A combat robot team needs a drivable chassis, without armour or weapon, to build its next super heavyweight on. Its drivers lose fights while turning to face an opponent. They want to move off in any direction with the front still pointing at the enemy, and also to turn on the spot. Armour and weapon come later and must find fixing points on the frame. The arena floor is painted steel, dusty and strewn with debris, with a grip of about 0.8. Opponents ram the robot, tip it over and lift one side. One hand-operated switch must cut every drive.

The maker is a small fabrication shop that cuts, machines, welds, forms and prints. Ordinary suppliers provide castings, mouldings, gears, heat treatment, coatings, electronics and catalogue parts.

| Item | Target or limit |
| --- | --- |
| Quantity | 1 a year |
| Armour and weapon to carry | 65 kg |
| Whole robot, ready to fight | 150 kg at most |
| Chassis size, running gear in any position | 1,300 wide, 1,100 long, 650 mm high at most |
| Clearance under the body, away from the wheels | 140 mm at least |
| Speed | 1.5 m/s at least |
| Change from straight ahead to sideways, standing, fully loaded | 2 s at most |
| Turning on the spot | fully loaded, at a grip of 0.8 |
| Bout | 3 minutes with the drives at their current limits |
| One side lifted | whole weight on the other side, no lasting damage |
| Shock on everything carried inside | 5 g in any direction |
| Supply | 12 V, to suit the team's chargers |
| Materials and bought parts | €4,000 at most |

---

**What the floor asks of each corner**

At 150 kg on four corners, each carries 150 × 9.81 / 4 = 368 N and can grip with 294 N. With one side lifted, these become 736 N and 589 N. These four figures size the running gear.

**Moving sideways without turning**

| Option | Verdict |
| --- | --- |
| Fixed wheels, skid steering | cheap, but cannot move sideways |
| Wheels with angled rollers | no steering gear, but small rollers would meet debris and rams |
| Four swivelling wheel modules, a steering motor on each | works, but needs four geared motors, controllers and sensors |
| Four swivelling modules, steered together by one motor | chosen: all wheels point the same way, and cost stays down |

The price is that the robot turns on the spot by driving its two sides against each other, with the wheels scrubbing. The axes stand 343 mm and 428 mm from the middle, so each wheel must push 294 × 343 / 548 = 184 N. At a radius of 75 mm that is 13.8 N m.

**A narrow tray with four towers**

A module sweeps a circle of about 152 mm radius. I keep the modules outside the tray, so the batteries get an unbroken floor. The tray is 838 × 554 mm, of 80 × 10 mm rails with a 60 mm square cross beam. A 10 mm upright stands at each corner. For armour and weapon, each long rail has eight M5 threads in its top edge, and each upright has three 17 mm holes. An outboard shelf rests on the module through a needle thrust bearing, and a foot plate 194 mm lower holds the module sideways.

Rams aside, the worst load on a tower comes with one side lifted. The weight bends the upright with 736 N × 156 mm = 115 N m. Side grip adds 636 N at the shelf, 142 mm above the rail: 90 N m. At the upright's foot, over 152 × 10 mm, that is 205,000 / 2,533 = 81 MPa. This is close to what welded 6061 bears, and the stitch welds carry less than a full seam. The upright's 76 mm window halves its width higher up: 157,000 / 1,267 = 124 MPa, but away from the welds.

A plate of 120 × 64 × 12 mm therefore laps each upright's joint with its rail. It lies on the tray side, as the foot bracket and the swinging motors take the room outside. Should the weld crack through, the plate bears the whole 205 N m at 205,000 / 2,880 = 71 MPa, or 205,000 / 2,246 = 91 MPa across a row of its screw holes. It has four M6 screws in the rail and four in the upright; those in the rail, 14 mm from the joint, then pull with about 205 / 0.014 / 4 = 3.7 kN each. The holes in the upright leave it 128 mm of width, 18 mm above the weld: 194,000 / 2,133 = 91 MPa, so the joint still has to be tested.

**Drive: two small motors at each corner**

Radiator fan motors of 150 W are cheap and run on 12 V. Two face each other across each module's column. At 2,800 rpm, 1.5 m/s on 150 mm wheels needs a reduction below 14.7. Using all the grip, 22 N m at each wheel pair, needs about 12.5 with 60 A for each pair of motors. One chain stage from 13 teeth would need a sprocket more than twice the wheel's diameter. I use two stages:

- Spur gears, 18 to 58 teeth, module 1. The 60 mm gear fits in the column's 64 mm inside width.
- Quarter-inch roller chain, 13 to 52 teeth, down through the lower disc.

The total is 12.9 to 1, or 217 rpm and 1.7 m/s. At 94 % efficiency, two motors of 0.5 N m give 2 × 0.5 × 12.9 × 0.94 = 12.1 N m continuously. At 60 A they would give 22.7 N m, just above the 294 × 0.075 = 22 N m at which the wheels slip. The main fuse doesn't allow that at all four corners, so I set the controllers to 55 A, which gives 20.8 N m. At this limit, chain pull is 20.8 / 0.0526 = 395 N.

The twin wheels run on ball bearings on a fixed M14 axle. Slots in the fork legs let the axle move 1.5 mm up and down to tension the chain.

**Steering four corners from one motor**

Push rods reach dead centre at 90°. A chain would need a sprocket at every turn on its way through the rails and round the batteries. Wire rope in conduit simply bends round them. Two loops, one for each side, end on one drum.

| Steering | Working | Value |
| --- | --- | --- |
| Ratio | 67.5 / 19 mm rope radius | 3.55 |
| Drum travel | 90° × 3.55 | ±320° |
| Time for 90° | 320 / 180°/s | 1.8 s |
| Scrub at the drum | 4 × 294 N × 27.5 mm / 3.55 | 9.1 N m |
| With conduit friction | estimate, to be tested | 15 N m |
| Wiper-type worm motor | rated / peak | 16 / 30 N m |
| The same, set to 14 A | 16 / 12 × 14 | 19 N m |

At 16 N m each loop sees a difference of 16 / 0.019 / 2 = 421 N between its two runs. A preload of 250 N keeps the slack run taut, and the tight run carries about 460 N if both loops share the load equally. The worm holds the setting without power. A pin under each disc stops the swivel at ±92°. A screw and washer clamp the rope to each disc, which lets every wheel be set in line.

The motor leads drop through the hub's 75 mm bore. They only twist as the module turns, so no slip rings are needed.

**Supply for one bout**

Four drives at 60 A and the steering at 22 A would draw 262 A, above the 250 A main fuse, and 22 A would trip the steering's 15 A breaker. I set the controllers to 55 A for each drive and 14 A for the steering: 4 × 55 + 14 = 234 A, or 11.7 Ah in three minutes. Two 26 Ah sealed lead batteries in parallel hold 52 Ah, and I count on half of that at this current. They weigh 19 kg; I passed over lighter cells for their price. One 300 A switch cuts all drives. Main leads and conduits cross the beam through drilled ways. Each branch from the fuse box has its own protection.

**Making one**

A single chassis pays for no mould or die, so nearly everything made here starts as plate, bar or tube.

| Pieces | Material | Process |
| --- | --- | --- |
| Rails, bearers, cross beam, columns | aluminium 6061 | sawn, drilled or routed |
| Uprights, joint plates, gussets, flanges, cheeks, motor plates | aluminium 6061 | laser-cut, tapped or drilled where needed |
| Shelves, foot plates | aluminium 6061 | laser-cut, bored after welding |
| Hubs, rope discs | aluminium 6061 | turned, milled, skimmed after welding |
| Rope drum | aluminium 6061 | turned, drilled, broached |
| Fork legs, plain floor straps, battery straps | mild steel S235 | cut; legs and battery straps bent |
| Floor straps with tongues under the batteries | steel S355 | laser-cut |
| Gears, sprockets, countershafts | steel C45 | turned, hobbed or milled; spur gears' flanks hardened |
| Upper bushes, drum housing, rope blocks | acetal | turned, or sawn and machined |
| Floor; switch post | polycarbonate; HDPE | milled |

Welding pulls bores out of line, so journals and thrust faces keep 0.5 mm that is cut off afterwards. Motors, wheels, bearings, chain, rope fittings, batteries and controllers are bought.

**Assembly and service**

1. Weld the tray and uprights. Grind the uprights' seams flush on the tray side, so that the joint plates lie flat, and only then mark, drill and tap their threads through the plates' holes. Screw on straps and floor, then the joint plates, which overhang the floor's edge.
2. Screw the foot brackets to the rails.
3. Build each module aside and lower it into its foot plate.
4. Set the shelf bracket over the hub, and shim it until the thrust bearing lies flat.
5. Fit fork legs, wheels, axle and chain from below.
6. Fit the steering drive, tension the ropes, line up the wheels and clamp.
7. Fit controllers, batteries and leads.

A wheel set comes out once its chain is opened and its axle drawn. Four tie rods free a module's motors. Their nuts go only three quarters of a turn past touching, because the 3 mm clamp plates act as springs. Under the joint plates, the nuts of the rope adjusters have only 4 mm of room for a spanner's jaw; if none fits, take the plate off while you set them.

**Check against the brief**

| Target | Verdict |
| --- | --- |
| One a year | met: no dedicated moulds or dies |
| 65 kg payload | rails met: 319 N on each at mid-span gives 5 MPa, and welded 6061 yields at about 115 MPa; towers to be tested |
| 150 kg in all | missed: 85 kg was the chassis budget, but the pieces come to an estimated 90.3 kg, and leads, ropes and conduits to about 3 kg more. Lithium iron phosphate batteries no larger than the lead ones, of 4.5 kg each at most and able to give 234 / 2 = 117 A each for three minutes, must replace them, 90.3 + 3 − 19 + 9 = 83.3 kg; their price, and whether the team's chargers suit them, must be settled first. The 1.7 kg then left is to be confirmed on the scales |
| Size | met: 1,159 × 989 × 560 mm, modules at their widest |
| 140 mm under the body | met: 165 mm at the lowest screw ends |
| 1.5 m/s | met: 1.7 m/s at rated motor speed |
| Sideways in 2 s | 1.8 s at rated speed; rope friction, and the time lost in starting, to be tested with the steering at 14 A |
| Turn on the spot | met in short bursts: 13.8 N m is above the 12.1 N m rating and below the 20.8 N m at 55 A |
| Three-minute bout | to be tested for heat. With every drive at its limit throughout, the charge is enough, 11.7 Ah against about 26 Ah usable; 234 A is below the 250 A main fuse, and the steering's 14 A below its 15 A breaker. But 20.8 N m doesn't make the wheels slip, and 14 A doesn't trip the breaker when the steering jams, so the fan and steering motors must be tested at these limits, stalled too. The main fuse leaves 16 A for the weapon, whose plug has two 30 A ways: its supply must be settled with the team |
| One side lifted | to be tested, with screws in every bracket hole: the uprights' joints, where the plates relieve the welds, and the fork legs' upper screw holes are the weak spots. The legs' bending at these holes must be worked out first, and the legs made thicker if it passes the 235 MPa of S235 |
| Rammed or tipped over | not shown: the team must name a ram force, and towers, fork legs and swivels be worked out for it, and for a fall onto the tower tops, before anything is built |
| 5 g shock | to be tested; the battery straps' feet see 154 MPa when the battery pulls upwards, and the steel tongues under the floor about 245 MPa at their outer screws if the panel gives them no help. That is above the 235 MPa at which S235 yields, so their straps are of S355, which yields at 355 MPa; with 4.5 kg batteries the stress falls to 245 × 4.5 / 9.5 = 116 MPa |
| 12 V | met with the lead batteries; open with lithium ones until the team's chargers are known to suit them |
| €4,000 | not costed; fan motors, one steering motor and stock material serve it, but lithium batteries cost more. Suppliers' prices for all parts and material must be added up before anything is ordered |

Other weak spots stay open. The chain runs 19 mm above the floor between the wheels, within reach of debris, and still needs a guard. The swivels have no seals against dust, and must get them. At peak torque, or once the preload is lost, rope slack can leave the modules a few degrees apart; the steering test must settle how far to raise the 250 N. On a much grippier floor, steering at a standstill would take an estimated 27 N m, close to the motor's peak and beyond the 19 N m it has at 14 A.

The model that follows still has the lead batteries. Don't build from it until the lighter ones are settled, the fork legs' bending and the ram and fall loads are worked out, and one fan motor and one steering motor have passed their heat test on the bench; setting the current limits can wait for the finished robot.

design.py (build123d, millimetres) builds the pieces and their assembly, and ends with product, the parts list, where each made piece names the folder of its shop programs. Part 1 of 3:

FILE: design.py
"""Combat robot chassis: a welded tray on four rope-steered swerve modules, each with two fan motors and a twin wheel."""
import math

from build123d import *


PLATE, THIN_PLATE, SHEET = 10, 6, 3
LEAD_IN, DRILL_POINT = 0.5, 118
PITCH = {3: 0.5, 4: 0.7, 5: 0.8, 6: 1.0, 8: 1.25}
CLEAR = {3: 3.4, 4: 4.5, 5: 5.5, 6: 6.6, 8: 9, 14: 14.2}

# Tray
LENGTH, WIDTH = 838, 554
RAIL_Z, RAIL_H = 176, 80
RAIL_TOP, RAIL_MID = RAIL_Z + RAIL_H, RAIL_Z + RAIL_H / 2
RAIL_OUT = WIDTH / 2
RAIL_IN = RAIL_OUT - PLATE
RAIL_GROOVE = 1
LID_HOLE_X = [s * 51 * k for s in (-1, 1) for k in (1, 2, 3, 4)]  # M5 along the top edge, for the armour
LID_SCREW_X = (102, 204)
EDGE_THREAD = 12
BEAM, BEAM_WALL, BEAM_R = 60, 3, 4
GROMMET_HOLE, GROMMET_BORE, GROMMET_D, GROMMET_LIP = 20, 13, 24, 2  # the bore is 1 over a main lead
GROMMET_Y, GROMMET_Z = (-190, -217, 210), 195  # the ways of the two main leads and of the wiper motor's leads through the beam
CONDUIT_WAY_D, CONDUIT_WAYS = 8, [(-204, -232, 208), (-249, -249, 200), (222, 222, 208), (232, 232, 199)]  # each conduit's y in the beam's left and right wall, and its z
PAD_W, PAD_H, PAD_COVER, PAD_R, PAD_LAP = 74, 36, 12, 15, 48
STRAP_START, STRAP_W, STRAP_T, STRAP_PROUD = 30, 36, 5, 5
STRAP_SCREW_X, FLOOR_SCREW_X, FLOOR_SCREW_Y = (60, 231, 365), (90, 365), 256
FLOOR_T, FLOOR_GAP = 6, 1
LARGE_WASHER = {3: (3.2, 9, 0.8), 4: (4.3, 12, 1), 5: (5.3, 15, 1), 6: (6.4, 18, 1.6)}
BEARER_W, BEARER_L, BEARER_X = 30, 490, (31, 404)  # under beam and end rails, so that each floor panel lies on four edges
FLOOR_Z = RAIL_Z + FLOOR_T
FLOOR_X0, FLOOR_X1, FLOOR_Y = BEAM / 2 + FLOOR_GAP, LENGTH / 2 - PLATE - FLOOR_GAP, RAIL_IN - FLOOR_GAP

# Towers
TOWER_W, TOWER_TOP = 152, 560
AXIS_X, AXIS_Y = (LENGTH - TOWER_W) / 2, 428
TOWER_IN = AXIS_X - TOWER_W / 2
STRIP_W, STRIP_Z, STRIP_HOLE_X, STRIP_HOLE_Z = 52, (534, 432), 57, 13
SPARE_D, SPARE_X, SPARE_Z = 17, (-38, 0, 49), 483
WINDOW_D, WINDOW_Z = 76, 332
BRACKET_Y = RAIL_OUT + THIN_PLATE
SHELF_TOP, FOOT_TOP = 404, 210
CHEEK_REACH, CHEEK_FLAT, CHEEK_TOE = AXIS_Y + TOWER_W / 2 - BRACKET_Y, 69, 5
FLANGE_START, FLANGE_H = 116, 76
FLANGE_HOLE_X, FLANGE_HOLE_Z = [131 + 67 * k for k in range(5)], (188, 236)
JOINT_X, JOINT_Z, JOINT_W, JOINT_H, JOINT_T, JOINT_PITCH = FLANGE_HOLE_X[3], 258, 120, 64, 12, 32  # a plate over the joint of upright and rail, between the rope adjusters and the window
JOINT_SCREWS = [(JOINT_X + i * JOINT_PITCH / 2, JOINT_Z + j * JOINT_PITCH / 2) for j in (-1, 1) for i in (-3, -1, 1, 3)]  # four in the rail, then four in the upright
GUSSET_START, GUSSET_LAND = 118, 3
GUSSET_TIP = BRACKET_Y + TOWER_IN - GUSSET_START
BLOCK_L, BLOCK_W, BLOCK_H, BLOCK_SCREWS, BLOCK_SEAT = 64, 25, 22, 39, 12
BLOCK_ROPES = ((2, 3.5, 40), (-8, -1.7, -18))  # where each conduit enters, one over the other, and the angle that aims its rope at the disc's rim
BLOCK_X, BLOCK_Y, BLOCK_STEP = 246, 363, 34  # the gusset is tapped for the block in three places
BEAD_R, BEAD_RIPPLE, LONG_BEAD, SHORT_BEAD, SPOT_R, SPOT_H = 5, 4, 44, 12, 4.5, 2
SHELF_BEAD_Y = (379, 480)
GUSSET_BEAD_X = {False: (147, 249, 197), True: (162, 245, 302)}  # two long stitches and a short one, on a gusset without and with the block

# Swivel
BUSH_OD, BUSH_FLANGE_D, BUSH_FLANGE, BUSH_L, BUSH_PRESS = 100, 112, 3, 10.5, 0.1  # the module shuts the flange in, should the fit relax
SWIVEL_BORE, SWIVEL_OD, SWIVEL_B, SWIVEL_PITCH, SWIVEL_BALL, SWIVEL_BALLS = 80, 100, 10, 90, 5, 33  # thin ball bearing 80 x 100 x 10, which takes the rope's pull
SWIVEL_SEAT, SWIVEL_LIP_D, SWIVEL_PRESS, SWIVEL_PLAY, SWIVEL_FLOAT = 8, 94, 0.02, 0.04, 1  # the journal may slide in it, so that the thrust bearing alone carries the robot
SWIVEL_Z = FOOT_TOP - SWIVEL_SEAT
SKIM = 0.5  # left on journals, thrust face and bearing seats, and cut off after welding
HUB_D, HUB_PLAY, HUB_BORE, HUB_TOP = 85, 0.3, 75, SHELF_TOP + 1
THRUST_OD, THRUST_H, THRUST_RACE = 110, 6, 1  # needle thrust bearing AXK 85110 between two AS washers
TOP_DISC_D, TOP_DISC_T = 150, 7
THRUST_Z = SHELF_TOP - PLATE - BUSH_FLANGE - THRUST_H
TOP_DISC_Z = THRUST_Z - TOP_DISC_T
ROPE_DISC_D, ROPE_DISC_T, LOW_HUB_L, SHOULDER_D, SHOULDER_H = 140, 12, 16.5, 86, 0.5
ROPE_DISC_Z = SWIVEL_Z + SWIVEL_B + SWIVEL_FLOAT + SHOULDER_H
ROPE_D, CONDUIT_D, CONDUIT_BORE, ROPE_HOLE = 2, 5, 5.2, 2.5
GROOVE_W, GROOVE_FLARE, GROOVE_DEEP, GROOVE_UP = 2.4, 0.7, 3.5, 3.5
ROPE_Z = ROPE_DISC_Z + GROOVE_UP
ROPE_R = ROPE_DISC_D / 2 - GROOVE_DEEP + ROPE_D / 2
CLAMP_SQUEEZE, CLAMP_UP = 0.5, 4.2  # a washer on a flat of the rim squeezes the rope into its groove; this sets each wheel in line, and slips at about 1 kN
CLAMP_R = ROPE_R + ROPE_D / 2 - CLAMP_SQUEEZE
CLAMP_ANGLE = {False: -90, True: -30}  # the middle of the wrap, at a corner without and with the block
SWIVEL_RANGE, STOP_ANGLE = 90, 92
STOP_PIN_D, STOP_PIN_L, STOP_PIN_WALL, STOP_PIN_LEAD, STOP_PIN_R, STOP_SLOT_W, STOP_SLOT_DEEP = 8, 22, 1.5, 1.8, 59, 9, 8  # a pin under the disc runs in an arc of the foot plate, and stays in it as the tower flexes
SLOT_L, SLOT_W = 72, 22  # the chain's way through the lower hub
COLUMN_X, COLUMN_Y, COLUMN_WALL, COLUMN_R, COLUMN_SEAT, COLUMN_PLAY = 70, 80, 3, 6, 1.5, 0.4
COLUMN_Z = ROPE_DISC_Z + ROPE_DISC_T - COLUMN_SEAT
COLUMN_L = TOP_DISC_Z + COLUMN_SEAT - COLUMN_Z
WIRE_WINDOW_D, WIRE_WINDOW_Z, NOSE_WINDOW_D, SHAFT_WINDOW_D = 22, 354, 25, 20
RAIL_SLOT_X, RAIL_SLOT_L, RAIL_SLOT_W = 73, 20, 8
LINK_SLOT_X, LINK_FLANGE_X, LINK_SLOT_L, LINK_Z = 187, 191, 12, ROPE_Z + BLOCK_ROPES[1][1]  # the block's second conduit passes rail and flange at a slant
ROPE_EXIT_X, ROPE_EXIT_D = (290, 396), 7  # where a corner has no block, its conduits end in adjusters that are screwed through the rail

# Wheels and fork
WHEEL_D, WHEEL_W, WHEEL_GAP, TYRE_R, TYRE_RING_D, TYRE_RING_R = 150, 35, 20, 7, 132, 1.2
RIM_D, RIM_WALL, WHEEL_HUB_D, WHEEL_HUB_L, WHEEL_WEB, WHEEL_RIBS, WHEEL_BORE = 112, 6, 62, 32, 4, 6, 24
AXLE_Z = WHEEL_D / 2
BEARING_D, BEARING_OD, BEARING_B, BEARING_SPLIT, BEARING_PRESS = 17, 35, 10, 22.8, 0.08  # ball bearing 6003; the sleeve's head keeps it in its seat
WHEEL_BOLT_R, WHEEL_BOLT_L = 24, 92
LEG_W, LEG_IN, LEG_BELOW, LEG_KNEE, LEG_LEAN, LEG_END, LEG_BEND_R = 32, 52, 23, 152, 12, 11, 6
LEG_TOP = ROPE_DISC_Z - LOW_HUB_L
LEG_SCREW_X, LEG_SCREW_Y, LEG_THREAD = 8.5, 22, 13
AXLE_SET = 1.5  # up and down in the legs' slots, to tension the chain
SLEEVE_HEAD_D, SLEEVE_PLAY, SLEEVE_END_PLAY, SLEEVE_LEAD_IN, AXLE_L = 22, 0.04, 0.5, 0.3, 140  # the end play is more than the moulded wheels' widths stray
SLEEVE_L = WHEEL_GAP / 2 + WHEEL_HUB_L + SLEEVE_END_PLAY

# Chain drive: roller chain 04C (number 25)
CHAIN_PITCH, CHAIN_ROLLER, CHAIN_INNER, CHAIN_PLATE, CHAIN_H, CHAIN_LINKS = 6.35, 3.3, 3.2, 0.8, 6, 100
PINION_TEETH, SPROCKET_TEETH, CHAIN_CENTRES = 13, 52, 210.6
CHAIN_RATIO = SPROCKET_TEETH / PINION_TEETH
TOOTH_W, SPROCKET_T = 2.8, 2.5
PINION_HUB_D, PINION_L = 18, 28
SPIGOT_PLAY, SPIGOT_L, SPIGOT_SHORT, CARRIER_BORE = 0.1, 5, 1.1, 19

# Spur stage in the column: each motor has a pinion of its own, which drives a gear on the countershaft
MODULE, PRESSURE_ANGLE, BACKLASH, MOTOR_TEETH, GEAR_TEETH = 1, 20, 0.08, 18, 58
GEAR_RATIO, GEAR_CENTRES = GEAR_TEETH / MOTOR_TEETH, MODULE * (GEAR_TEETH + MOTOR_TEETH) / 2
GEAR_W, GEAR_HUB_D, GEAR_HUB_L, MOTOR_PINION_W, MOTOR_PINION_HUB_D = 8, 24, 10, 10, 15
COUNTER_Z, COUNTER_D, COUNTER_PLAY, COUNTER_END_PLAY = AXLE_Z + CHAIN_CENTRES, 10, 0.02, 0.3
COUNTER_BORE, COUNTER_OD, COUNTER_B, COUNTER_SPLIT, SHIM_BORE, SHIM_T = 8, 19, 6, 11.5, 13, 1  # ball bearing 698; the motor's face holds it in by a shim ring, which is picked for each welded module to leave the shaft its end play
COUNTER_KEY_W, COUNTER_KEY_L, COUNTER_KEY_DEEP, COUNTER_KEYWAY_OUT = 3, 63, 1.8, 6.4  # parallel key DIN 6885 A 3 x 3

# Motors and their clamps
MOTOR_Z = COUNTER_Z + GEAR_CENTRES
MOTOR_D, MOTOR_L, MOTOR_BOSS_D, NOSE_D, NOSE_L = 100, 76, 48, 24, 8
SHAFT_D, SHAFT_FLAT, SHAFT_OUT, FLAT_L = 8, 7, 33, 16
PEG_D, PEG_R = 5, 35  # two pegs on the motor's face take its torque
PLUG_REACH, PLUG_W, PLUG_T, PLUG_AT, PLUG_POLES = 96, 38, 24, 53, 18
MOTOR_PLATE, CLAMP_HOLE_D, ROD_OFF = 104, 50, 44
MOTOR_Y = COLUMN_Y / 2 + THIN_PLATE
CLAMP_Y = MOTOR_Y + MOTOR_L
COUNTER_SHOULDER = MOTOR_Y - SHIM_T - COUNTER_B - COUNTER_END_PLAY / 2
COUNTER_END = MOTOR_Y - SHIM_T - LEAD_IN
ROD_L, ROD_OUT, WASHER_T = 280, 144, 1.6

# Steering drive
DRUM_X, DRUM_Z, HOUSING_Y = -252, 243, 110
HOUSING_W, HOUSING_T, HOUSING_H, HOUSING_RECESS, HOUSING_RIM, HOUSING_SILL, RECESS_R = 66, 40, 103, 4, 4, 14, 6
DRUM_ROOM_D, DRUM_ROOM_DEEP, HOUSING_FEET, HOUSING_THREAD = 41, 29, 44, 16  # the room is too close round the drum for the rope to leave its groove
OIL_HOLE_D, OIL_HOLE_AT = 4, 13
DRUM_D, DRUM_L, DRUM_LEAD, DRUM_GROOVE_DEEP, DRUM_GROOVE_TIP, DRUM_GROOVE_ANGLE, DRUM_GROOVE_START = 38, 26, 2.5, 1.1, 1, 60, 0.5
DRUM_AT = HOUSING_T - HOUSING_RECESS - DRUM_ROOM_DEEP + 1
DRUM_Y, DRUM_ROPE_R = HOUSING_Y + HOUSING_RECESS + DRUM_AT, DRUM_D / 2
# How far along the groove, in degrees, each rope's end leaves the drum, and the way in which it is wound from there: the far loop's two, then the near loop's
DRUM_EXITS, DRUM_WRAP = [(810, -1), (990, 1), (2430, -1), (2790, 1)], 510
ANCHOR_R, ANCHOR_D, STOP_D = 12, 7, 5.5  # the pockets for the ball stops on the ropes' ends
ANCHOR_TURN = math.degrees(math.acos(ANCHOR_R / DRUM_ROPE_R))
ADJUSTER_L, ADJUSTER_HEAD, ADJUSTER_OUT, ADJUSTER_HOME = 40, 10, 8, 3  # M6 with 27 of travel
FERRULE_D, FERRULE_L, FERRULE_SEAT, FERRULE_HEAD_D, FERRULE_SPIGOT_D, FERRULE_SPIGOT_L, FERRULE_PRESS = 7, 10, 7, 11, 6, 3, 0.1  # steel ends of the conduits, which keep them pressed home
WIPER_SHAFT_D, WIPER_COLLAR_D, WIPER_THREAD_L, WIPER_NOSE_D = 12, 15, 13, 22
KEY_W, KEY_L, KEY_OUT, KEYWAY_OUT = 4, 20, 7.5, 7.8  # parallel key DIN 6885 A 4 x 4 x 20
WIPER_BOSSES = [(-12, 33), (-22, -27), (22, -27)]
WORM_UP, WORM_BACK, WIPER_CAN_D, WIPER_CAN_START, WIPER_CAN_L = 32, 30, 62, 48, 92
SENSOR_L, SENSOR_W, SENSOR_T, SENSOR_TURN, GEAR_CASE_D, GEAR_CASE_T = 54, 42, 20, -35, 64, 46
SENSOR_UP, SENSOR_EAR = 12, 23
STEER_RATIO = DRUM_ROPE_R / ROPE_R
STEER_RANGE = round(SWIVEL_RANGE / STEER_RATIO)
GUIDE_X, GUIDE_Y, GUIDE_L, GUIDE_W, GUIDE_H, GUIDE_SCREW, GUIDE_ROPE, GUIDE_ROPE_Z, GUIDE_BORE = -186, 96, 36, 25, 24, -6, 4, 16, 7

# Supply and controls
POST_X, POST_Y, POST_W, POST_T, SWITCH_Z, SWITCH_STUDS, POST_FEET = -285, -125, 72, 12, 260, 50, 44
BATTERY_X, BATTERY_Y, BATTERY_L, BATTERY_W, BATTERY_H = 126, 167.5, 232, 97, 144
LEDGE_L, LEDGE_H, POLE_OFF, POLE_H, LID_H, LID_SEAM = 18, 122, 22, 8, 18, 1
BOOT_D, BOOT_H, SPOUT_D, SPOUT_L, SPOUT_UP, WELL = 17, 22, 14, 16, 13, 6
END_STOP_T, END_STOP_L, END_STOP_H, END_STOP_FEET = 12, 50, 20, 32
FOAM_L, FOAM_H, FOAM_Z = 140, 30, 228
CLEAT, CLEAT_WALL, CLEAT_L, CLEAT_SCREWS, CLEAT_HOLE = 25, 3, 200, 160, 14
BATTERY_MID = BATTERY_X + BATTERY_L / 2
HOLD_W, HOLD_T, HOLD_R, HOLD_GAP, HOLD_FOOT, HOLD_HOLE, HOLD_SCREWS, CLINCH_HOLE = 40, 2, 2, 0.5, 19, 11, 22, 6.4  # a steel strap over each battery
HOLD_PAD_L, HOLD_PAD_T, HOLD_SQUEEZE = 90, 3, 0.5
HOLD_OUT, HOLD_IN = BATTERY_W / 2 + HOLD_GAP, BATTERY_W / 2 + CLEAT_WALL + HOLD_GAP
HOLD_H = BATTERY_H + HOLD_PAD_T - HOLD_SQUEEZE
UNIT_FEET = 50  # controllers, bus bar and fuse holders have two M4 inserts underneath
CONTROLLER_W, CONTROLLER_L, CONTROLLER_H, TERMINAL_X, TERMINAL_Y, TERMINAL_H = 56, 68, 24, 20, 27, 28
CONTROLLER_AT = [(290, -50), (66, 85), (220, -50), (66, 165), (150, -50)]  # one for each module, then the steering's
WIRE_D, FEED_D, BATTERY_LEAD_D, MAIN_D = 5, 4.5, 10.4, 12  # 6, 6, 25 and 35 mm2
# The covered units between the batteries: their places, and the x, y and size of each lead that enters the cover
UNIT_H, UNIT_BASE, UNIT_L, WELL_PLAY = 30, 12, 96, 0.6
BUS_AT, BUS_W = (150, 40), 38
BUS_WELLS = [(-8, j * 38, BATTERY_LEAD_D) for j in (-1, 1)] + [(10, 10 * k - 40, FEED_D) for k in range(9)]
FUSE_AT, FUSE_W = (196, 40), 42
FUSE_WELLS = [(-10, j * 26, BATTERY_LEAD_D) for j in (-1, 1)] + [(10, -18, MAIN_D), (10, 36, FEED_D)]
FUSE_BOX_AT, FUSE_BOX_W = (246, 40), 46
FUSE_BOX_WELLS = [(10, -2, MAIN_D)] + [(-12, 15 * k - 38, FEED_D) for k in range(6)]
BRANCH_AT, BRANCH_W = (345, -46), 24
BRANCH_WELLS = [(0, y, FEED_D) for y in (36, 16, 1, -14, -29)]  # the fuse block's inlet, then its four ways
BOARD_AT, BOARD_L, BOARD_W, BOARD_T, BOARD_HOLES, STANDOFF_H = (320, 35), 76, 56, 1.6, (66, 46), 10
BOARD_TOP = FLOOR_Z + STANDOFF_H + BOARD_T
BOARD_SUPPLY_X, BOARD_PLUG_Y, BOARD_PULSE_X, BOARD_INPUT_X = -30, 19, (22, 12, 2, -8, -18), (-6, 8, 22)
SPLICE_D, SPLICE_L, SPLICE_X, SPLICE_Z, TIE_Z = 8, 34, (272, 281), 358, 346
FORK_SPLICE_X, FORK_SPLICE_UP, FORK_APART, TAPED_L = 271, 4.5, 5.6, 64
SIGNAL_PLUG_L, SIGNAL_PLUG_W, SIGNAL_PLUG_T = 28, 14, 7

UP = (Align.CENTER, Align.CENTER, Align.MIN)
DOWN = (Align.CENTER, Align.CENTER, Align.MAX)
ROD_PLACES = [(x, z) for z in (-ROD_OFF, ROD_OFF) for x in (-ROD_OFF, ROD_OFF)]
LEG_SCREWS = [(x, y) for y in (-LEG_SCREW_Y, LEG_SCREW_Y) for x in (-LEG_SCREW_X, LEG_SCREW_X)]
WHEEL_BOLTS = [(WHEEL_BOLT_R * math.cos(math.radians(a)), WHEEL_BOLT_R * math.sin(math.radians(a))) for a in (20, 140, 260)]
BOARD_SCREWS = [(i * BOARD_HOLES[0] / 2, j * BOARD_HOLES[1] / 2) for i in (-1, 1) for j in (-1, 1)]
UNIT_SCREWS = [(x, y + j * UNIT_FEET / 2) for x, y in [*CONTROLLER_AT, BUS_AT, FUSE_AT, FUSE_BOX_AT, BRANCH_AT] for j in (-1, 1)]
CLEAT_BOLTS = [(BATTERY_MID + i * CLEAT_SCREWS / 2, j * (BATTERY_Y - BATTERY_W / 2 - CLEAT_HOLE)) for j in (-1, 1) for i in (-1, 1)]
HOLD_HOLES = [(i * HOLD_SCREWS / 2, y) for y in (HOLD_OUT + HOLD_T + HOLD_HOLE, -HOLD_IN - HOLD_T - HOLD_HOLE) for i in (-1, 1)]  # y outboard from the battery's middle
HOLD_BOLTS = [(BATTERY_MID + x, j * (BATTERY_Y + y)) for j in (-1, 1) for x, y in HOLD_HOLES]
CLEAT_HOLES = [(i * CLEAT_SCREWS / 2, CLEAT_HOLE) for i in (-1, 1)] + [(x, -y - BATTERY_W / 2) for x, y in HOLD_HOLES[2:]]
END_STOPS = [(x, j * BATTERY_Y) for j in (-1, 1) for x in (BATTERY_X - LEDGE_L - END_STOP_T / 2, BATTERY_X + BATTERY_L + END_STOP_T / 2)]
END_STOP_SCREWS = [(x, y + j * END_STOP_FEET / 2) for x, y in END_STOPS for j in (-1, 1)]
HOUSING_SCREWS = [(DRUM_X + i * HOUSING_FEET / 2, HOUSING_Y + HOUSING_T / 2) for i in (-1, 1)]
POST_SCREWS = [(POST_X + POST_T / 2, POST_Y + j * POST_FEET / 2) for j in (-1, 1)]
FLOOR_SCREWS = [(x, j * FLOOR_SCREW_Y) for x in FLOOR_SCREW_X for j in (-1, 1)]
LEFT_FLOOR_HOLES = {CLEAR[5]: [*((-x, y) for x, y in FLOOR_SCREWS), *POST_SCREWS, (GUIDE_X + GUIDE_SCREW, GUIDE_Y)], CLEAR[6]: HOUSING_SCREWS}
RIGHT_FLOOR_HOLES = {CLEAR[3]: [(BOARD_AT[0] + x, BOARD_AT[1] + y) for x, y in BOARD_SCREWS], CLEAR[4]: UNIT_SCREWS, CLEAR[5]: FLOOR_SCREWS + CLEAT_BOLTS + END_STOP_SCREWS + HOLD_BOLTS}
RAIL_THREADS = [(s * x, z - RAIL_MID) for s in (-1, 1) for x in FLANGE_HOLE_X for z in FLANGE_HOLE_Z]
RAIL_ADJUSTERS = [(s * x, ROPE_Z - RAIL_MID) for s in (-1, 1) for x in ROPE_EXIT_X]
PEGS = [(s * PEG_R * math.sqrt(0.5), s * PEG_R * math.sqrt(0.5)) for s in (-1, 1)]
UPRIGHT_THREADS = [(i * STRIP_HOLE_X, z + j * STRIP_HOLE_Z - RAIL_TOP) for i in (-1, 1) for z in STRIP_Z for j in (1, -1)]
DIAGONAL = math.sqrt(0.5)
GUSSET_THREADS = [(BLOCK_X + (i * BLOCK_SCREWS / 2 - k * BLOCK_STEP) * DIAGONAL, BLOCK_Y - (i * BLOCK_SCREWS / 2 + k * BLOCK_STEP) * DIAGONAL) for k in range(3) for i in (-1, 1)]


def at(origin, x=(1, 0, 0), z=(0, 0, 1)):
    """A place, given by where the piece's x and z point."""
    return Plane(origin=origin, x_dir=x, z_dir=z).location


def blind_thread(d, depth):
    """A tapped hole at the current places; its core hole runs three pitches deeper."""
    Hole(d / 2, depth)
    Hole(round(d - PITCH[d], 1) / 2, depth + 3 * PITCH[d])


def conduit_end(top):
    """The rope's way along z, and the seat of the conduit that comes from above."""
    Hole(ROPE_HOLE / 2)
    with Locations((0, 0, top)):
        Hole(CONDUIT_BORE / 2, FERRULE_SEAT)


def half_section(points):
    """The face that a round piece is revolved from: (radius, z) corners."""
    with BuildSketch(Plane.XZ) as section:
        Polygon(*points, align=None)
    return section.sketch


# ---- Tray
def make_side_rail():
    """z points out of the tray, y up."""
    with BuildPart() as rail:
        Box(LENGTH, RAIL_H, PLATE, align=DOWN)
        with BuildSketch(Plane.YZ):
            Rectangle(RAIL_GROOVE * math.sqrt(2), RAIL_GROOVE * math.sqrt(2), rotation=45)
        extrude(amount=LENGTH / 2, both=True, mode=Mode.SUBTRACT)
        with Locations(*RAIL_THREADS):
            Hole(8 / 2)
        with Locations(*RAIL_ADJUSTERS, *[(s * x, z - RAIL_MID) for s in (-1, 1) for x, z in JOINT_SCREWS[:4]]):
            Hole(6 / 2)
        with BuildSketch():
            with Locations((RAIL_SLOT_X, ROPE_Z - RAIL_MID)):
                SlotOverall(RAIL_SLOT_L, RAIL_SLOT_W)
            with Locations((LINK_SLOT_X, LINK_Z - RAIL_MID)):
                SlotOverall(LINK_SLOT_L, RAIL_SLOT_W)
        extrude(amount=-PLATE, mode=Mode.SUBTRACT)
        with Locations(*[at((x, RAIL_H / 2, -PLATE / 2), z=(0, 1, 0)) for x in LID_HOLE_X]):
            blind_thread(5, EDGE_THREAD)
        with Locations(*[at((s * x, -RAIL_H / 2, -PLATE / 2), z=(0, -1, 0)) for s in (-1, 1) for x in STRAP_SCREW_X]):
            blind_thread(5, EDGE_THREAD)
    return rail.part


def make_end_rail():
    with BuildPart() as rail:
        Box(PLATE, 2 * RAIL_IN, RAIL_H, align=UP)
    return rail.part


def beam_holes():
    """The side, y, z and size of each hole in the beam's walls."""
    leads = [(s, y, GROMMET_Z, GROMMET_HOLE) for s in (-1, 1) for y in GROMMET_Y]
    conduits = [(s, y, z, CONDUIT_WAY_D) for *walls, z in CONDUIT_WAYS for s, y in zip((-1, 1), walls)]
    return [(s, y, z - RAIL_Z - BEAM / 2, d) for s, y, z, d in leads + conduits]


def make_cross_beam():
    with BuildPart() as beam:
        with BuildSketch(Plane.XZ):
            RectangleRounded(BEAM, BEAM, BEAM_R)
            RectangleRounded(BEAM - 2 * BEAM_WALL, BEAM - 2 * BEAM_WALL, BEAM_R - BEAM_WALL, mode=Mode.SUBTRACT)
        extrude(amount=RAIL_IN, both=True)
        for s, y, z, d in beam_holes():
            with Locations(at((s * BEAM / 2, y, z), (0, 1, 0), (s, 0, 0))):
                Hole(d / 2, 2 * BEAM_WALL)
    return beam.part


def make_grommet():
    """z = 0 is the wall's outer face"""
    with BuildPart() as grommet:
        with Locations((0, 0, GROMMET_LIP / 2), (0, 0, -BEAM_WALL - GROMMET_LIP / 2)):
            Cylinder(GROMMET_D / 2, GROMMET_LIP)
        fillet(grommet.edges(), 0.4 * GROMMET_LIP)
        Cylinder(GROMMET_HOLE / 2, BEAM_WALL, align=DOWN)
        Hole(GROMMET_BORE / 2)
        fillet(grommet.edges().filter_by(GeomType.CIRCLE).filter_by(lambda e: abs(e.radius - GROMMET_BORE / 2) < 0.01), 0.2 * GROMMET_LIP)
    return grommet.part


def make_beam_pad():
    """Foam channel in brown tape; z = 0 is the beam's top."""
    with BuildPart() as pad:
        for grow, places, length in ((0, [0], 2 * RAIL_IN - 10), (0.8, range(-5, 6), PAD_LAP / 3)):
            with BuildSketch(*[Plane.XZ.offset(k * PAD_LAP) for k in places]) as section:
                with Locations((0, PAD_COVER - PAD_H / 2 + grow / 2)):
                    Rectangle(PAD_W + 2 * grow, PAD_H + grow)
                fillet(section.vertices().group_by(Axis.Y)[-1], PAD_R + grow)
                with Locations((0, -BEAM / 2)):
                    RectangleRounded(BEAM, BEAM, BEAM_R, mode=Mode.SUBTRACT)
            extrude(amount=length / 2, both=True)
    return pad.part


def strap_outline(tongue=False):
    with BuildSketch() as outline:
        with Locations((STRAP_START, RAIL_OUT + STRAP_PROUD)):
            Rectangle(LENGTH / 2 - STRAP_START, STRAP_W, align=(Align.MIN, Align.MAX))
        if tongue:
            with Locations((BATTERY_MID, RAIL_OUT)):
                Rectangle(HOLD_W, RAIL_OUT - BATTERY_Y + HOLD_IN + HOLD_T + HOLD_FOOT, align=(Align.CENTER, Align.MAX))
        with Locations(*[(x, RAIL_OUT - PLATE / 2) for x in STRAP_SCREW_X], *[(x, y) for x, y in HOLD_BOLTS if tongue and y > 0]):
            Circle(CLEAR[5] / 2, mode=Mode.SUBTRACT)
    return outline.sketch


def floor_strap(tongue):
    with BuildPart() as strap:
        extrude(strap_outline(tongue), STRAP_T / 2, both=True)
        with Locations(*[(x, FLOOR_SCREW_Y) for x in FLOOR_SCREW_X]):
            Hole(5 / 2)
    return strap.part


def make_floor_strap():
    return floor_strap(False)


def make_tongue_strap():
    """Its tongue reaches under a battery, so that the battery's strap is bolted to the frame's steel"""
    return floor_strap(True)


def make_floor_bearer():
    with BuildPart() as bearer:
        Box(BEARER_W, BEARER_L, STRAP_T, align=DOWN)
    return bearer.part


def floor_panel(side, holes):
    with BuildPart() as panel:
        with Locations((side * (FLOOR_X0 + FLOOR_X1) / 2, 0)):
            Box(FLOOR_X1 - FLOOR_X0, 2 * FLOOR_Y, FLOOR_T, align=DOWN)
        chamfer(panel.edges().filter_by(Axis.Z), THIN_PLATE)  # clear of the welds in the corners
        for d, places in holes.items():
            with Locations(*places):
                Hole(d / 2)
    return panel.part


def make_left_floor():
    return floor_panel(-1, LEFT_FLOOR_HOLES)


def make_right_floor():
    return floor_panel(1, RIGHT_FLOOR_HOLES)


# ---- Towers. Flat pieces lie about z = 0, and are turned over for the other hand.
def upright_outline():
    with BuildSketch() as outline:
        Rectangle(TOWER_W, TOWER_TOP - RAIL_TOP, align=(Align.CENTER, Align.MIN))
        with Locations((0, WINDOW_Z - RAIL_TOP)):
            Circle(WINDOW_D / 2, mode=Mode.SUBTRACT)
        with Locations(*[(x, SPARE_Z - RAIL_TOP) for x in SPARE_X]):
            Circle(SPARE_D / 2, mode=Mode.SUBTRACT)
    return outline.sketch


def make_upright():
    with BuildPart() as upright:
        extrude(upright_outline(), PLATE / 2, both=True)
        with Locations(*[(x - AXIS_X, z - RAIL_TOP) for x, z in JOINT_SCREWS[4:]]):
            Hole(6 / 2)
        with Locations(*UPRIGHT_THREADS):
            Hole(8 / 2)
    return upright.part


def make_joint_plate():
    """It can carry the tower without the upright's weld; the hole between its screws clears the end of a flange screw."""
    with BuildPart() as plate:
        Box(JOINT_W, JOINT_H, JOINT_T)
        with GridLocations(JOINT_PITCH, JOINT_PITCH, 4, 2):
            Hole(CLEAR[6] / 2)
        with Locations((0, FLANGE_HOLE_Z[1] - JOINT_Z)):
            Hole(CLEAR[8] / 2)
    return plate.part


def make_bracket_strip():
    with BuildPart() as strip:
        Box(TOWER_W, STRIP_W, THIN_PLATE)
        with GridLocations(2 * STRIP_HOLE_X, 2 * STRIP_HOLE_Z, 2, 2):
            Hole(CLEAR[8] / 2)
    return strip.part


def make_cheek():
    high = TOWER_TOP - SHELF_TOP
    with BuildPart() as cheek:
        with BuildSketch():
            Polygon((0, 0), (CHEEK_REACH, 0), (CHEEK_REACH, CHEEK_TOE), (CHEEK_FLAT, high), (0, high), align=None)
        extrude(amount=PLATE / 2, both=True)
    return cheek.part


def make_shelf():
    with BuildPart() as plate:
        Box(TOWER_W, TOWER_W, PLATE, align=DOWN)
        Hole(BUSH_OD / 2)
        chamfer(plate.edges().filter_by(GeomType.CIRCLE).sort_by(Axis.Z)[-1], LEAD_IN)
    return plate.part


def stop_slot():
    with BuildSketch() as slot:
        SlotArc(CenterArc((0, 0), STOP_PIN_R, 90 - STOP_ANGLE, 2 * STOP_ANGLE, mode=Mode.PRIVATE), STOP_SLOT_W)
    return slot.sketch


def make_foot_plate():
    """The ends of the arc, which lies towards the tray, stop the swivel just past its range."""
    with BuildPart() as plate:
        Box(TOWER_W, TOWER_W, PLATE, align=DOWN)
        Hole(SWIVEL_LIP_D / 2)
        Hole((SWIVEL_OD - SWIVEL_PRESS) / 2, SWIVEL_SEAT)
        chamfer(plate.edges().filter_by(GeomType.CIRCLE).sort_by(Axis.Z)[-1], LEAD_IN)
        extrude(stop_slot(), -STOP_SLOT_DEEP, mode=Mode.SUBTRACT)
    return plate.part


def make_weld_bead(length):
    """A rippled stitch along z, in the corner between the planes x = 0 and y = 0."""
    ripples = [k * BEAD_RIPPLE - length / 2 for k in range(1, length // BEAD_RIPPLE)]
    corners = [(0, -length / 2), *((BEAD_R - 1, z) for z in ripples), (0, length / 2)]
    with BuildPart() as bead:
        with BuildSketch(Plane.XZ):
            with BuildLine():
                for a, b in zip(corners, corners[1:]):
                    SagittaArc(a, b, -0.8)
                Line(corners[-1], corners[0])
            make_face()
        revolve(axis=Axis.Z, revolution_arc=90)
    return bead.part


def make_weld_spot():
    """A round tack over a flush seam."""
    with BuildPart() as spot:
        with BuildSketch(Plane.XZ):
            with BuildLine():
                TangentArc((0, SPOT_H), (SPOT_R, 0), tangent=(1, 0))
                Polyline((SPOT_R, 0), (0, 0), (0, SPOT_H))
            make_face()
        revolve(axis=Axis.Z)
    return spot.part


def gusset_outline():
    back = AXIS_Y - TOWER_W / 2
    with BuildSketch() as outline:
        Polygon((GUSSET_START, BRACKET_Y), (LENGTH / 2, BRACKET_Y), (LENGTH / 2, back), (TOWER_IN, back), (TOWER_IN, GUSSET_TIP),
                (TOWER_IN - GUSSET_LAND, GUSSET_TIP), (GUSSET_START, BRACKET_Y + GUSSET_LAND), align=None)
    return outline.sketch


def make_gusset():
    with BuildPart() as gusset:
        extrude(gusset_outline(), PLATE / 2, both=True)
        with Locations(*GUSSET_THREADS):
            Hole(5 / 2)
    return gusset.part


def flange_outline():
    with BuildSketch() as outline:
        with Locations((FLANGE_START, 0)):
            Rectangle(LENGTH / 2 - FLANGE_START, FLANGE_H, align=(Align.MIN, Align.MIN))
        with Locations(*[(x, z - RAIL_Z) for x in FLANGE_HOLE_X for z in FLANGE_HOLE_Z]):
            Circle(CLEAR[8] / 2, mode=Mode.SUBTRACT)
    return outline.sketch


def make_rope_flange():
    with BuildPart() as flange:
        extrude(flange_outline(), THIN_PLATE / 2, both=True)
        with Locations(*[(x, ROPE_Z - RAIL_Z) for x in ROPE_EXIT_X]):
            Hole(ROPE_EXIT_D / 2)
    return flange.part


def make_conduit_flange():
    with BuildPart() as flange:
        extrude(flange_outline(), THIN_PLATE / 2, both=True)
        with BuildSketch():
            with Locations((LINK_FLANGE_X, LINK_Z - RAIL_Z)):
                SlotOverall(LINK_SLOT_L, RAIL_SLOT_W)
        extrude(amount=THIN_PLATE, both=True, mode=Mode.SUBTRACT)
    return flange.part


def block_mouths():
    """The places where the conduits enter; z points out along each."""
    return [Pos(x, BLOCK_W / 2, ROPE_Z - FOOT_TOP + up) * Rot(0, 0, aim) * at((0, 0, 0), z=(0, 1, 0)) for x, up, aim in BLOCK_ROPES]


def make_conduit_block():
    """The conduits' ferrules stand on flat seats in the face at +y; the rope leaves at -y."""
    with BuildPart() as block:
        Box(BLOCK_L, BLOCK_W, BLOCK_H, align=UP)
        with GridLocations(BLOCK_SCREWS, 0, 2, 1):
            Hole(CLEAR[5] / 2)
        with Locations(*block_mouths()):
            Hole(ROPE_HOLE / 2)
            Hole(FERRULE_D / 2, BLOCK_SEAT)
    return block.part


# ---- Swivel
def make_bush():
    bore, out, rim, c = HUB_D / 2, (BUSH_OD + BUSH_PRESS) / 2, BUSH_FLANGE_D / 2, LEAD_IN
    with BuildPart() as bush:
        revolve(half_section([(bore + c, -BUSH_FLANGE), (rim, -BUSH_FLANGE), (rim, 0), (out, 0), (out, BUSH_L - c), (out - c, BUSH_L),
                              (bore + c, BUSH_L), (bore, BUSH_L - c), (bore, c - BUSH_FLANGE)]), Axis.Z)
    return bush.part


def column_seat(z):
    with BuildSketch(Plane.XY.offset(z)) as seat:
        RectangleRounded(COLUMN_X + COLUMN_PLAY, COLUMN_Y + COLUMN_PLAY, COLUMN_R + COLUMN_PLAY / 2)
    return seat.sketch


def make_top_hub():
    bore, hub, rim, top, c = HUB_BORE / 2, (HUB_D - HUB_PLAY) / 2, TOP_DISC_D / 2, HUB_TOP - TOP_DISC_Z, LEAD_IN
    with BuildPart() as top_hub:
        revolve(half_section([(bore, 0), (rim - c, 0), (rim, c), (rim, TOP_DISC_T - c), (rim - c, TOP_DISC_T), (hub, TOP_DISC_T),
                              (hub, top - c), (hub - c, top), (bore + c, top), (bore, top - c)]), Axis.Z)
        extrude(column_seat(0), COLUMN_SEAT, mode=Mode.SUBTRACT)
    return top_hub.part


def clamp_seats():
    """The places of the rope clamp's screw, at a corner without and with the block; z points out of the rim."""
    return [Rot(0, 0, angle) * at((CLAMP_R, 0, GROOVE_UP + CLAMP_UP), (0, 1, 0), (1, 0, 0)) for angle in CLAMP_ANGLE.values()]


def make_rope_disc():
    hub, rim, c = (SWIVEL_BORE - SWIVEL_PLAY) / 2, ROPE_DISC_D / 2, LEAD_IN
    low, high = GROOVE_UP - GROOVE_W / 2, GROOVE_UP + GROOVE_W / 2
    with BuildPart() as disc:
        revolve(half_section([(0, -LOW_HUB_L), (hub - c, -LOW_HUB_L), (hub, c - LOW_HUB_L), (hub, -SHOULDER_H), (SHOULDER_D / 2, -SHOULDER_H), (SHOULDER_D / 2, 0),
                              (rim - c, 0), (rim, c), (rim, low - GROOVE_FLARE), (rim - GROOVE_DEEP, low), (rim - GROOVE_DEEP, high), (rim, high + GROOVE_FLARE),
                              (rim, ROPE_DISC_T - c), (rim - c, ROPE_DISC_T), (0, ROPE_DISC_T)]), Axis.Z)
        extrude(column_seat(ROPE_DISC_T), -COLUMN_SEAT, mode=Mode.SUBTRACT)
        with BuildSketch(Plane.XY.offset(-LOW_HUB_L)):
            SlotOverall(SLOT_L, SLOT_W)
        extrude(amount=LOW_HUB_L + ROPE_DISC_T, mode=Mode.SUBTRACT)
        with Locations(*[(x, y, -LOW_HUB_L) for x, y in LEG_SCREWS]):
            blind_thread(6, LEG_THREAD)
        with Locations((0, STOP_PIN_R)):
            Hole(STOP_PIN_D / 2)
        with Locations(*clamp_seats()):
            Box(rim, 2 * ROPE_DISC_T, GROOVE_DEEP, align=UP, mode=Mode.SUBTRACT)
            blind_thread(5, EDGE_THREAD)
    return disc.part


def make_stop_pin():
    """A spring pin as it sits in its drilled hole; its slot lies in the line of the load."""
    with BuildPart() as pin:
        Cylinder(STOP_PIN_D / 2, STOP_PIN_L, align=UP)
        chamfer(pin.edges().filter_by(GeomType.CIRCLE), STOP_PIN_LEAD, STOP_PIN_WALL / 2)
        Hole(STOP_PIN_D / 2 - STOP_PIN_WALL)
        keyway(1, STOP_PIN_D)
    return pin.part


def swivel_ring(bore, outside):
    with BuildPart() as piece:
        with BuildSketch(Plane.XZ) as section:
            with Locations(((bore + outside) / 4, SWIVEL_B / 2)):
                Rectangle((outside - bore) / 2, SWIVEL_B)
            chamfer(section.vertices(), 0.04 * SWIVEL_B)
            with Locations((SWIVEL_PITCH / 2, SWIVEL_B / 2)):
                Circle(0.52 * SWIVEL_BALL, mode=Mode.SUBTRACT)
        revolve(axis=Axis.Z)
    return piece.part


def make_swivel_outer_ring():
    return swivel_ring(SWIVEL_PITCH + 0.6 * SWIVEL_BALL, SWIVEL_OD)


def make_swivel_inner_ring():
    return swivel_ring(SWIVEL_BORE, SWIVEL_PITCH - 0.6 * SWIVEL_BALL)


def make_swivel_balls():
    with BuildPart() as balls:
        with BuildSketch(Plane.XZ):  # the cage
            with Locations((SWIVEL_PITCH / 2, SWIVEL_B / 2 + 0.2 * SWIVEL_BALL)):
                Rectangle(0.35 * SWIVEL_BALL, 0.8 * SWIVEL_BALL)
        revolve(axis=Axis.Z)
        with Locations((0, 0, SWIVEL_B / 2)), PolarLocations(SWIVEL_PITCH / 2, SWIVEL_BALLS):
            Sphere(SWIVEL_BALL / 2)
    return balls.part


def make_column():
    with BuildPart() as column:
        with BuildSketch():
            RectangleRounded(COLUMN_X, COLUMN_Y, COLUMN_R)
            RectangleRounded(COLUMN_X - 2 * COLUMN_WALL, COLUMN_Y - 2 * COLUMN_WALL, COLUMN_R - COLUMN_WALL, mode=Mode.SUBTRACT)
        extrude(amount=COLUMN_L)
        with Locations(at((0, 0, MOTOR_Z - COLUMN_Z), z=(0, 1, 0))):
            Hole(NOSE_WINDOW_D / 2)
        with Locations(at((0, 0, COUNTER_Z - COLUMN_Z), z=(0, 1, 0))):
            Hole(SHAFT_WINDOW_D / 2)
        with Locations(at((0, 0, WIRE_WINDOW_Z - COLUMN_Z), (0, 1, 0), (1, 0, 0))):
            Hole(WIRE_WINDOW_D / 2)
    return column.part


def square_outline():
    with BuildSketch() as outline:
        Rectangle(MOTOR_PLATE, MOTOR_PLATE)
        with Locations(*ROD_PLACES):
            Circle(CLEAR[6] / 2, mode=Mode.SUBTRACT)
    return outline.sketch


def make_motor_plate():
    """z = 0 is the face that the motor sits on, y is up."""
    with BuildPart() as plate:
        extrude(square_outline(), -THIN_PLATE)
        Hole(NOSE_D / 2)
        with Locations((0, -GEAR_CENTRES)):
            Hole(COUNTER_OD / 2)
        with Locations(*PEGS):
            Hole(CLEAR[5] / 2)
    return plate.part


def make_clamp_plate():
    with BuildPart() as plate:
        extrude(square_outline(), SHEET)
        Hole(CLAMP_HOLE_D / 2)
    return plate.part


def make_fan_motor():
    """z = 0 is the mounting face; the plug points along x."""
    r, nose, boss, end = MOTOR_D / 2, NOSE_D / 2 - 0.05, MOTOR_BOSS_D / 2, MOTOR_L
    with BuildPart() as motor:
        revolve(half_section([(0, -NOSE_L), (nose - 1, -NOSE_L), (nose, 1 - NOSE_L), (nose, 0), (r - 2, 0), (r, 2), (r, 34), (r - 3, 37), (r - 3, 56), (r - 1, 57), (r - 1, 61),
                              (r - 5, 62), (r - 5, 68), (r - 8, 69), (r - 8, end - 2), (r - 10, end), (boss, end), (boss - 1, end + 2), (14, end + 2),
                              (12, end + 7), (7, end + 7), (6, end + 5), (0, end + 5)]), Axis.Z)
        with BuildSketch(Plane.YZ.offset(r - 10)):
            with Locations((0, PLUG_AT)):
                RectangleRounded(PLUG_W, PLUG_T, 5)
        extrude(amount=PLUG_REACH - r + 10)
        with BuildSketch(Plane.YZ.offset(PLUG_REACH - 14)):  # the plug's collar
            with Locations((0, PLUG_AT)):
                RectangleRounded(PLUG_W + 3, PLUG_T + 2, 6)
        extrude(amount=10)
        with Locations(*[(r + 5, y, PLUG_AT) for y in (-8, 8)]):  # its ribs and latches
            Box(PLUG_REACH - r - 19, 2.5, PLUG_T + 2, align=(Align.MIN, Align.CENTER, Align.CENTER))
        with Locations((r + 8, 0, PLUG_AT)):
            Box(16, PLUG_W + 3, 7, align=(Align.MIN, Align.CENTER, Align.CENTER))
        with Locations((0, 0, 16)):  # cooling slots
            with PolarLocations(r, 4, start_angle=35):
                Box(6, 26, 7, mode=Mode.SUBTRACT)
        with Locations((0, 0, end + 2)):  # rivets of the brush holder
            with PolarLocations(18.5, 6):
                Cylinder(1.8, 1, align=UP)
        with Locations(*PEGS):
            Cylinder(PEG_D / 2, THIN_PLATE - 1, align=DOWN)
        Cylinder(SHAFT_D / 2 + 0.03, 2 * (end - 10), mode=Mode.SUBTRACT)
    return motor.part


def make_fan_motor_shaft():
    with BuildPart() as shaft:
        with Locations((0, 0, -SHAFT_OUT)):
            Cylinder(SHAFT_D / 2 - 0.01, SHAFT_OUT + MOTOR_L - 10.1, align=UP)
        with Locations((SHAFT_FLAT - SHAFT_D / 2, 0, -SHAFT_OUT)):
            Box(SHAFT_D, SHAFT_D, FLAT_L, align=(Align.MIN, Align.CENTER, Align.MIN), mode=Mode.SUBTRACT)
    return shaft.part


# ---- Spur stage. The flanks bear 440 MPa at the current limit, and are hardened.
def spur_outline(teeth):
    """Involute teeth, the first on +x."""
    pitch, angle = MODULE * teeth / 2, math.radians(PRESSURE_ANGLE)
    base, root, tip = pitch * math.cos(angle), pitch - 1.25 * MODULE, pitch + MODULE

    def flank(r, side):
        lean = math.acos(min(base / r, 1))
        half = (math.pi * MODULE / 2 - BACKLASH) / 2 / pitch + math.tan(angle) - angle - math.tan(lean) + lean
        return (r * math.cos(half), side * r * math.sin(half))

    start = max(base, root)
    with BuildSketch() as tooth:
        with BuildLine():
            for side in (-1, 1):
                ThreePointArc(*[flank(r, side) for r in (start, pitch, tip)])
            Polyline(flank(start, 1), flank(root - 0.5, 1), flank(root - 0.5, -1), flank(start, -1))
            RadiusArc(flank(tip, 1), flank(tip, -1), tip)
        make_face()
    with BuildSketch() as outline:
        Circle(root)
        with PolarLocations(0, teeth):
            add(tooth.sketch)
    return outline.sketch


def keyway(width, out):
    """Through the bore, on +x."""
    Box(out, width, LENGTH, align=(Align.MIN, Align.CENTER, Align.CENTER), mode=Mode.SUBTRACT)


def spur_wheel(teeth, width, hub_d, bore, screw):
    """The hub stands on z = 0, with its set screw on +x; the teeth follow it."""
    with BuildPart() as wheel:
        Cylinder(hub_d / 2, GEAR_HUB_L, align=UP)
        chamfer(wheel.edges().filter_by(GeomType.CIRCLE).sort_by(Axis.Z)[0], LEAD_IN)
        extrude(Pos(0, 0, GEAR_HUB_L) * spur_outline(teeth), width)
        Hole(bore / 2)
        with Locations(at((0, 0, GEAR_HUB_L / 2), (0, 1, 0), (1, 0, 0))):
            Cylinder(screw / 2, hub_d, align=UP, mode=Mode.SUBTRACT)
    return wheel.part


def make_motor_pinion():
    return spur_wheel(MOTOR_TEETH, MOTOR_PINION_W, MOTOR_PINION_HUB_D, SHAFT_D, 4)


def make_gear():
    with BuildPart() as gear:
        add(spur_wheel(GEAR_TEETH, GEAR_W, GEAR_HUB_D, COUNTER_D, 5))
        keyway(COUNTER_KEY_W, COUNTER_KEYWAY_OUT)
    return gear.part


def key_outline():
    with BuildSketch(Plane.YZ.offset(COUNTER_D / 2 - COUNTER_KEY_DEEP)) as outline:
        SlotOverall(COUNTER_KEY_L, COUNTER_KEY_W, rotation=90)
    return outline.sketch


def make_countershaft():
    body, journal, c = (COUNTER_D - COUNTER_PLAY) / 2, (COUNTER_BORE - COUNTER_PLAY) / 2, SLEEVE_LEAD_IN
    half = [(body, COUNTER_SHOULDER - c), (body - c, COUNTER_SHOULDER), (journal, COUNTER_SHOULDER), (journal, COUNTER_END - c), (journal - c, COUNTER_END), (0, COUNTER_END)]
    with BuildPart() as shaft:
        revolve(half_section(half + [(r, -z) for r, z in half[::-1]]), Axis.Z)
        extrude(key_outline(), COUNTER_KEY_W, mode=Mode.SUBTRACT)
    return shaft.part


def make_countershaft_key():
    with BuildPart() as key:
        extrude(key_outline(), COUNTER_KEY_W)
    return key.part


# ---- Chain drive
def pitch_radius(teeth):
    return CHAIN_PITCH / 2 / math.sin(math.pi / teeth)


def tip_radius(teeth):
    return round(pitch_radius(teeth) + 0.2 * CHAIN_PITCH, 1)


def tooth_gap(teeth):
    """The gap between two teeth, on +x: roller seat and flanks to ISO 606."""
    seat, flank, p, r = 0.52 * CHAIN_ROLLER, 0.12 * CHAIN_ROLLER * (teeth + 2), pitch_radius(teeth), tip_radius(teeth) + 0.3
    half = math.radians(65 - 45 / teeth)
    lean = Vector(-math.cos(half), math.sin(half))
    root, centre = Vector(p, 0) + lean * seat, Vector(p, 0) + lean * (seat + flank)
    turn = math.atan2(centre.Y, centre.X) - math.acos((centre.length ** 2 + r ** 2 - flank ** 2) / (2 * centre.length * r))
    tip = Vector(r * math.cos(turn), r * math.sin(turn))
    with BuildSketch() as gap:
        with BuildLine():
            ThreePointArc((root.X, root.Y), (p - seat, 0), (root.X, -root.Y))
            RadiusArc((root.X, root.Y), (tip.X, tip.Y), -flank)
            RadiusArc((root.X, -root.Y), (tip.X, -tip.Y), flank)
            Polyline((tip.X, tip.Y), (r + 1, tip.Y), (r + 1, -tip.Y), (tip.X, -tip.Y))
        make_face()
    return gap.sketch


def toothed_outline(teeth):
    gap = tooth_gap(teeth)
    with BuildSketch() as outline:
        Circle(tip_radius(teeth))
        with PolarLocations(0, teeth):
            add(gap, mode=Mode.SUBTRACT)
    return outline.sketch

def make_pinion():
    """It is keyed to the countershaft, and shut in between the two gears."""
    with BuildPart() as pinion:
        Cylinder(PINION_HUB_D / 2, PINION_L)
        chamfer(pinion.edges().filter_by(GeomType.CIRCLE), LEAD_IN)
        extrude(toothed_outline(PINION_TEETH), TOOTH_W / 2, both=True)
        Hole(COUNTER_D / 2)
        keyway(COUNTER_KEY_W, COUNTER_KEYWAY_OUT)
    return pinion.part


def make_wheel_sprocket():
    with BuildPart() as sprocket:
        extrude(toothed_outline(SPROCKET_TEETH), SPROCKET_T / 2, both=True)
        Hole(WHEEL_BORE / 2)
        with Locations(*[(-y, x) for x, y in WHEEL_BOLTS]):
            Hole(CLEAR[6] / 2)
    return sprocket.part


def chain_pins():
    """The pins' places: the pinion turns about the origin, the wheel sprocket lies along -x."""
    small, large = pitch_radius(PINION_TEETH), pitch_radius(SPROCKET_TEETH)
    lean = math.asin((large - small) / CHAIN_CENTRES)
    over, under = PINION_TEETH * (0.25 - lean / 2 / math.pi), SPROCKET_TEETH * (0.25 + lean / 2 / math.pi)
    side, hub, half = Vector(math.sin(lean), math.cos(lean)), Vector(-CHAIN_CENTRES, 0), CHAIN_LINKS // 2
    pins = []
    for k in range(half + 1):
        if k <= over:
            pins.append(Vector(small, 0).rotate(Axis.Z, 360 * k / PINION_TEETH))
        elif k >= half - under:
            pins.append(hub + Vector(-large, 0).rotate(Axis.Z, 360 * (k - half) / SPROCKET_TEETH))
        else:
            pins.append(side * small + (hub + side * (large - small)) * (k - over) / (half - over - under))
    return pins + [Vector(p.X, -p.Y) for p in pins[-2:0:-1]]


def make_chain():
    pins = chain_pins()
    links = [Location((a + b) / 2, (0, 0, math.degrees(math.atan2(b.Y - a.Y, b.X - a.X)))) for a, b in zip(pins, pins[1:] + pins[:1])]
    with BuildPart() as chain:
        for layer in (0, 1):  # inner plates, outer plates
            with BuildSketch(*[Plane.XY.offset(k * (CHAIN_INNER / 2 + (layer + 0.5) * CHAIN_PLATE)) for k in (-1, 1)]):
                with Locations(*links[layer::2]):
                    SlotCenterToCenter(CHAIN_PITCH, CHAIN_H - 0.6 * layer)
            extrude(amount=CHAIN_PLATE / 2, both=True)
        with Locations(*pins):
            Cylinder(CHAIN_ROLLER / 2, CHAIN_INNER)
    return chain.part


def make_sprocket_carrier():
    """One on each side of the sprocket; its spigots centre sprocket and wheel."""
    bore, spigot, rim, thick, c = CARRIER_BORE / 2, (WHEEL_BORE - SPIGOT_PLAY) / 2, WHEEL_HUB_D / 2, (WHEEL_GAP - SPROCKET_T) / 2, LEAD_IN
    with BuildPart() as carrier:
        revolve(half_section([(bore, -SPIGOT_SHORT), (spigot, -SPIGOT_SHORT), (spigot, 0), (rim, 0), (rim, thick), (spigot, thick),
                              (spigot, thick + SPIGOT_L - c), (spigot - c, thick + SPIGOT_L), (bore, thick + SPIGOT_L)]), Axis.Z)
        with PolarLocations(WHEEL_BOLT_R, 3):
            Hole(CLEAR[6] / 2)
    return carrier.part


# ---- Wheels and fork
def make_wheel_centre():
    """z = 0 is the face towards the sprocket."""
    rim, hub, web, seat = RIM_D / 2, WHEEL_HUB_D / 2, WHEEL_W / 2, (BEARING_OD - BEARING_PRESS) / 2
    with BuildPart() as centre:
        revolve(half_section([(WHEEL_BORE / 2, 0), (hub, 0), (hub, web - WHEEL_WEB), (rim - RIM_WALL - 3, web - WHEEL_WEB), (rim - RIM_WALL, 0), (rim, 0), (rim, WHEEL_W - 1),
                              (rim - 1, WHEEL_W), (rim - RIM_WALL, WHEEL_W), (rim - RIM_WALL - 4, web), (hub + 2, web), (hub, WHEEL_HUB_L), (seat + LEAD_IN, WHEEL_HUB_L),
                              (seat, WHEEL_HUB_L - LEAD_IN), (seat, WHEEL_HUB_L - BEARING_B), (WHEEL_BORE / 2 + 2, WHEEL_HUB_L - BEARING_B), (WHEEL_BORE / 2, WHEEL_HUB_L - BEARING_B - 2)]), Axis.Z)
        with BuildSketch(*[Plane.XZ.rotated((0, 0, 360 * k / WHEEL_RIBS + 30)) for k in range(WHEEL_RIBS)]):
            Polygon((hub - 1, 4), (rim - 2, 4), (rim - 2, WHEEL_W - 12), (hub - 1, WHEEL_HUB_L - 3), align=None)
        extrude(amount=WHEEL_WEB / 2, both=True)
        with PolarLocations(WHEEL_BOLT_R, 3):
            Hole(CLEAR[6] / 2)
    return centre.part


def make_tyre():
    with BuildPart() as tyre:
        with BuildSketch(Plane.XZ) as section:
            with Locations((RIM_D / 2, 0)):
                Rectangle((WHEEL_D - RIM_D) / 2, WHEEL_W, align=(Align.MIN, Align.MIN))
            fillet(section.vertices().group_by(Axis.X)[-1], TYRE_R)
            with GridLocations(0, WHEEL_W + TYRE_RING_R, 1, 2), Locations((TYRE_RING_D / 2, WHEEL_W / 2)):
                Circle(TYRE_RING_R, mode=Mode.SUBTRACT)
        revolve(axis=Axis.Z)
    return tyre.part


def ring(bore, outside, high):
    with BuildPart() as piece:
        Cylinder(outside / 2, high, align=UP)
        Hole(bore / 2)
    return piece.part


def make_bearing_inner_ring():
    return ring(BEARING_D, BEARING_SPLIT, BEARING_B)


def make_bearing_outer_ring():
    return ring(BEARING_SPLIT + 0.2, BEARING_OD, BEARING_B)


def make_thrust_cage():
    return ring(HUB_D, THRUST_OD, THRUST_H - THRUST_RACE)


def make_thrust_race():
    return ring(HUB_D, THRUST_OD, THRUST_RACE)


def make_axle_sleeve():
    """Two butt in the middle of the axle and take its clamping force, 16 kN at 40 N m."""
    bore, shank, head, c = CLEAR[14] / 2, (BEARING_D - SLEEVE_PLAY) / 2, SLEEVE_HEAD_D / 2, SLEEVE_LEAD_IN
    with BuildPart() as sleeve:
        revolve(half_section([(bore, 0), (shank - c, 0), (shank, c), (shank, SLEEVE_L), (head, SLEEVE_L), (head, LEG_IN), (bore, LEG_IN)]), Axis.Z)
    return sleeve.part
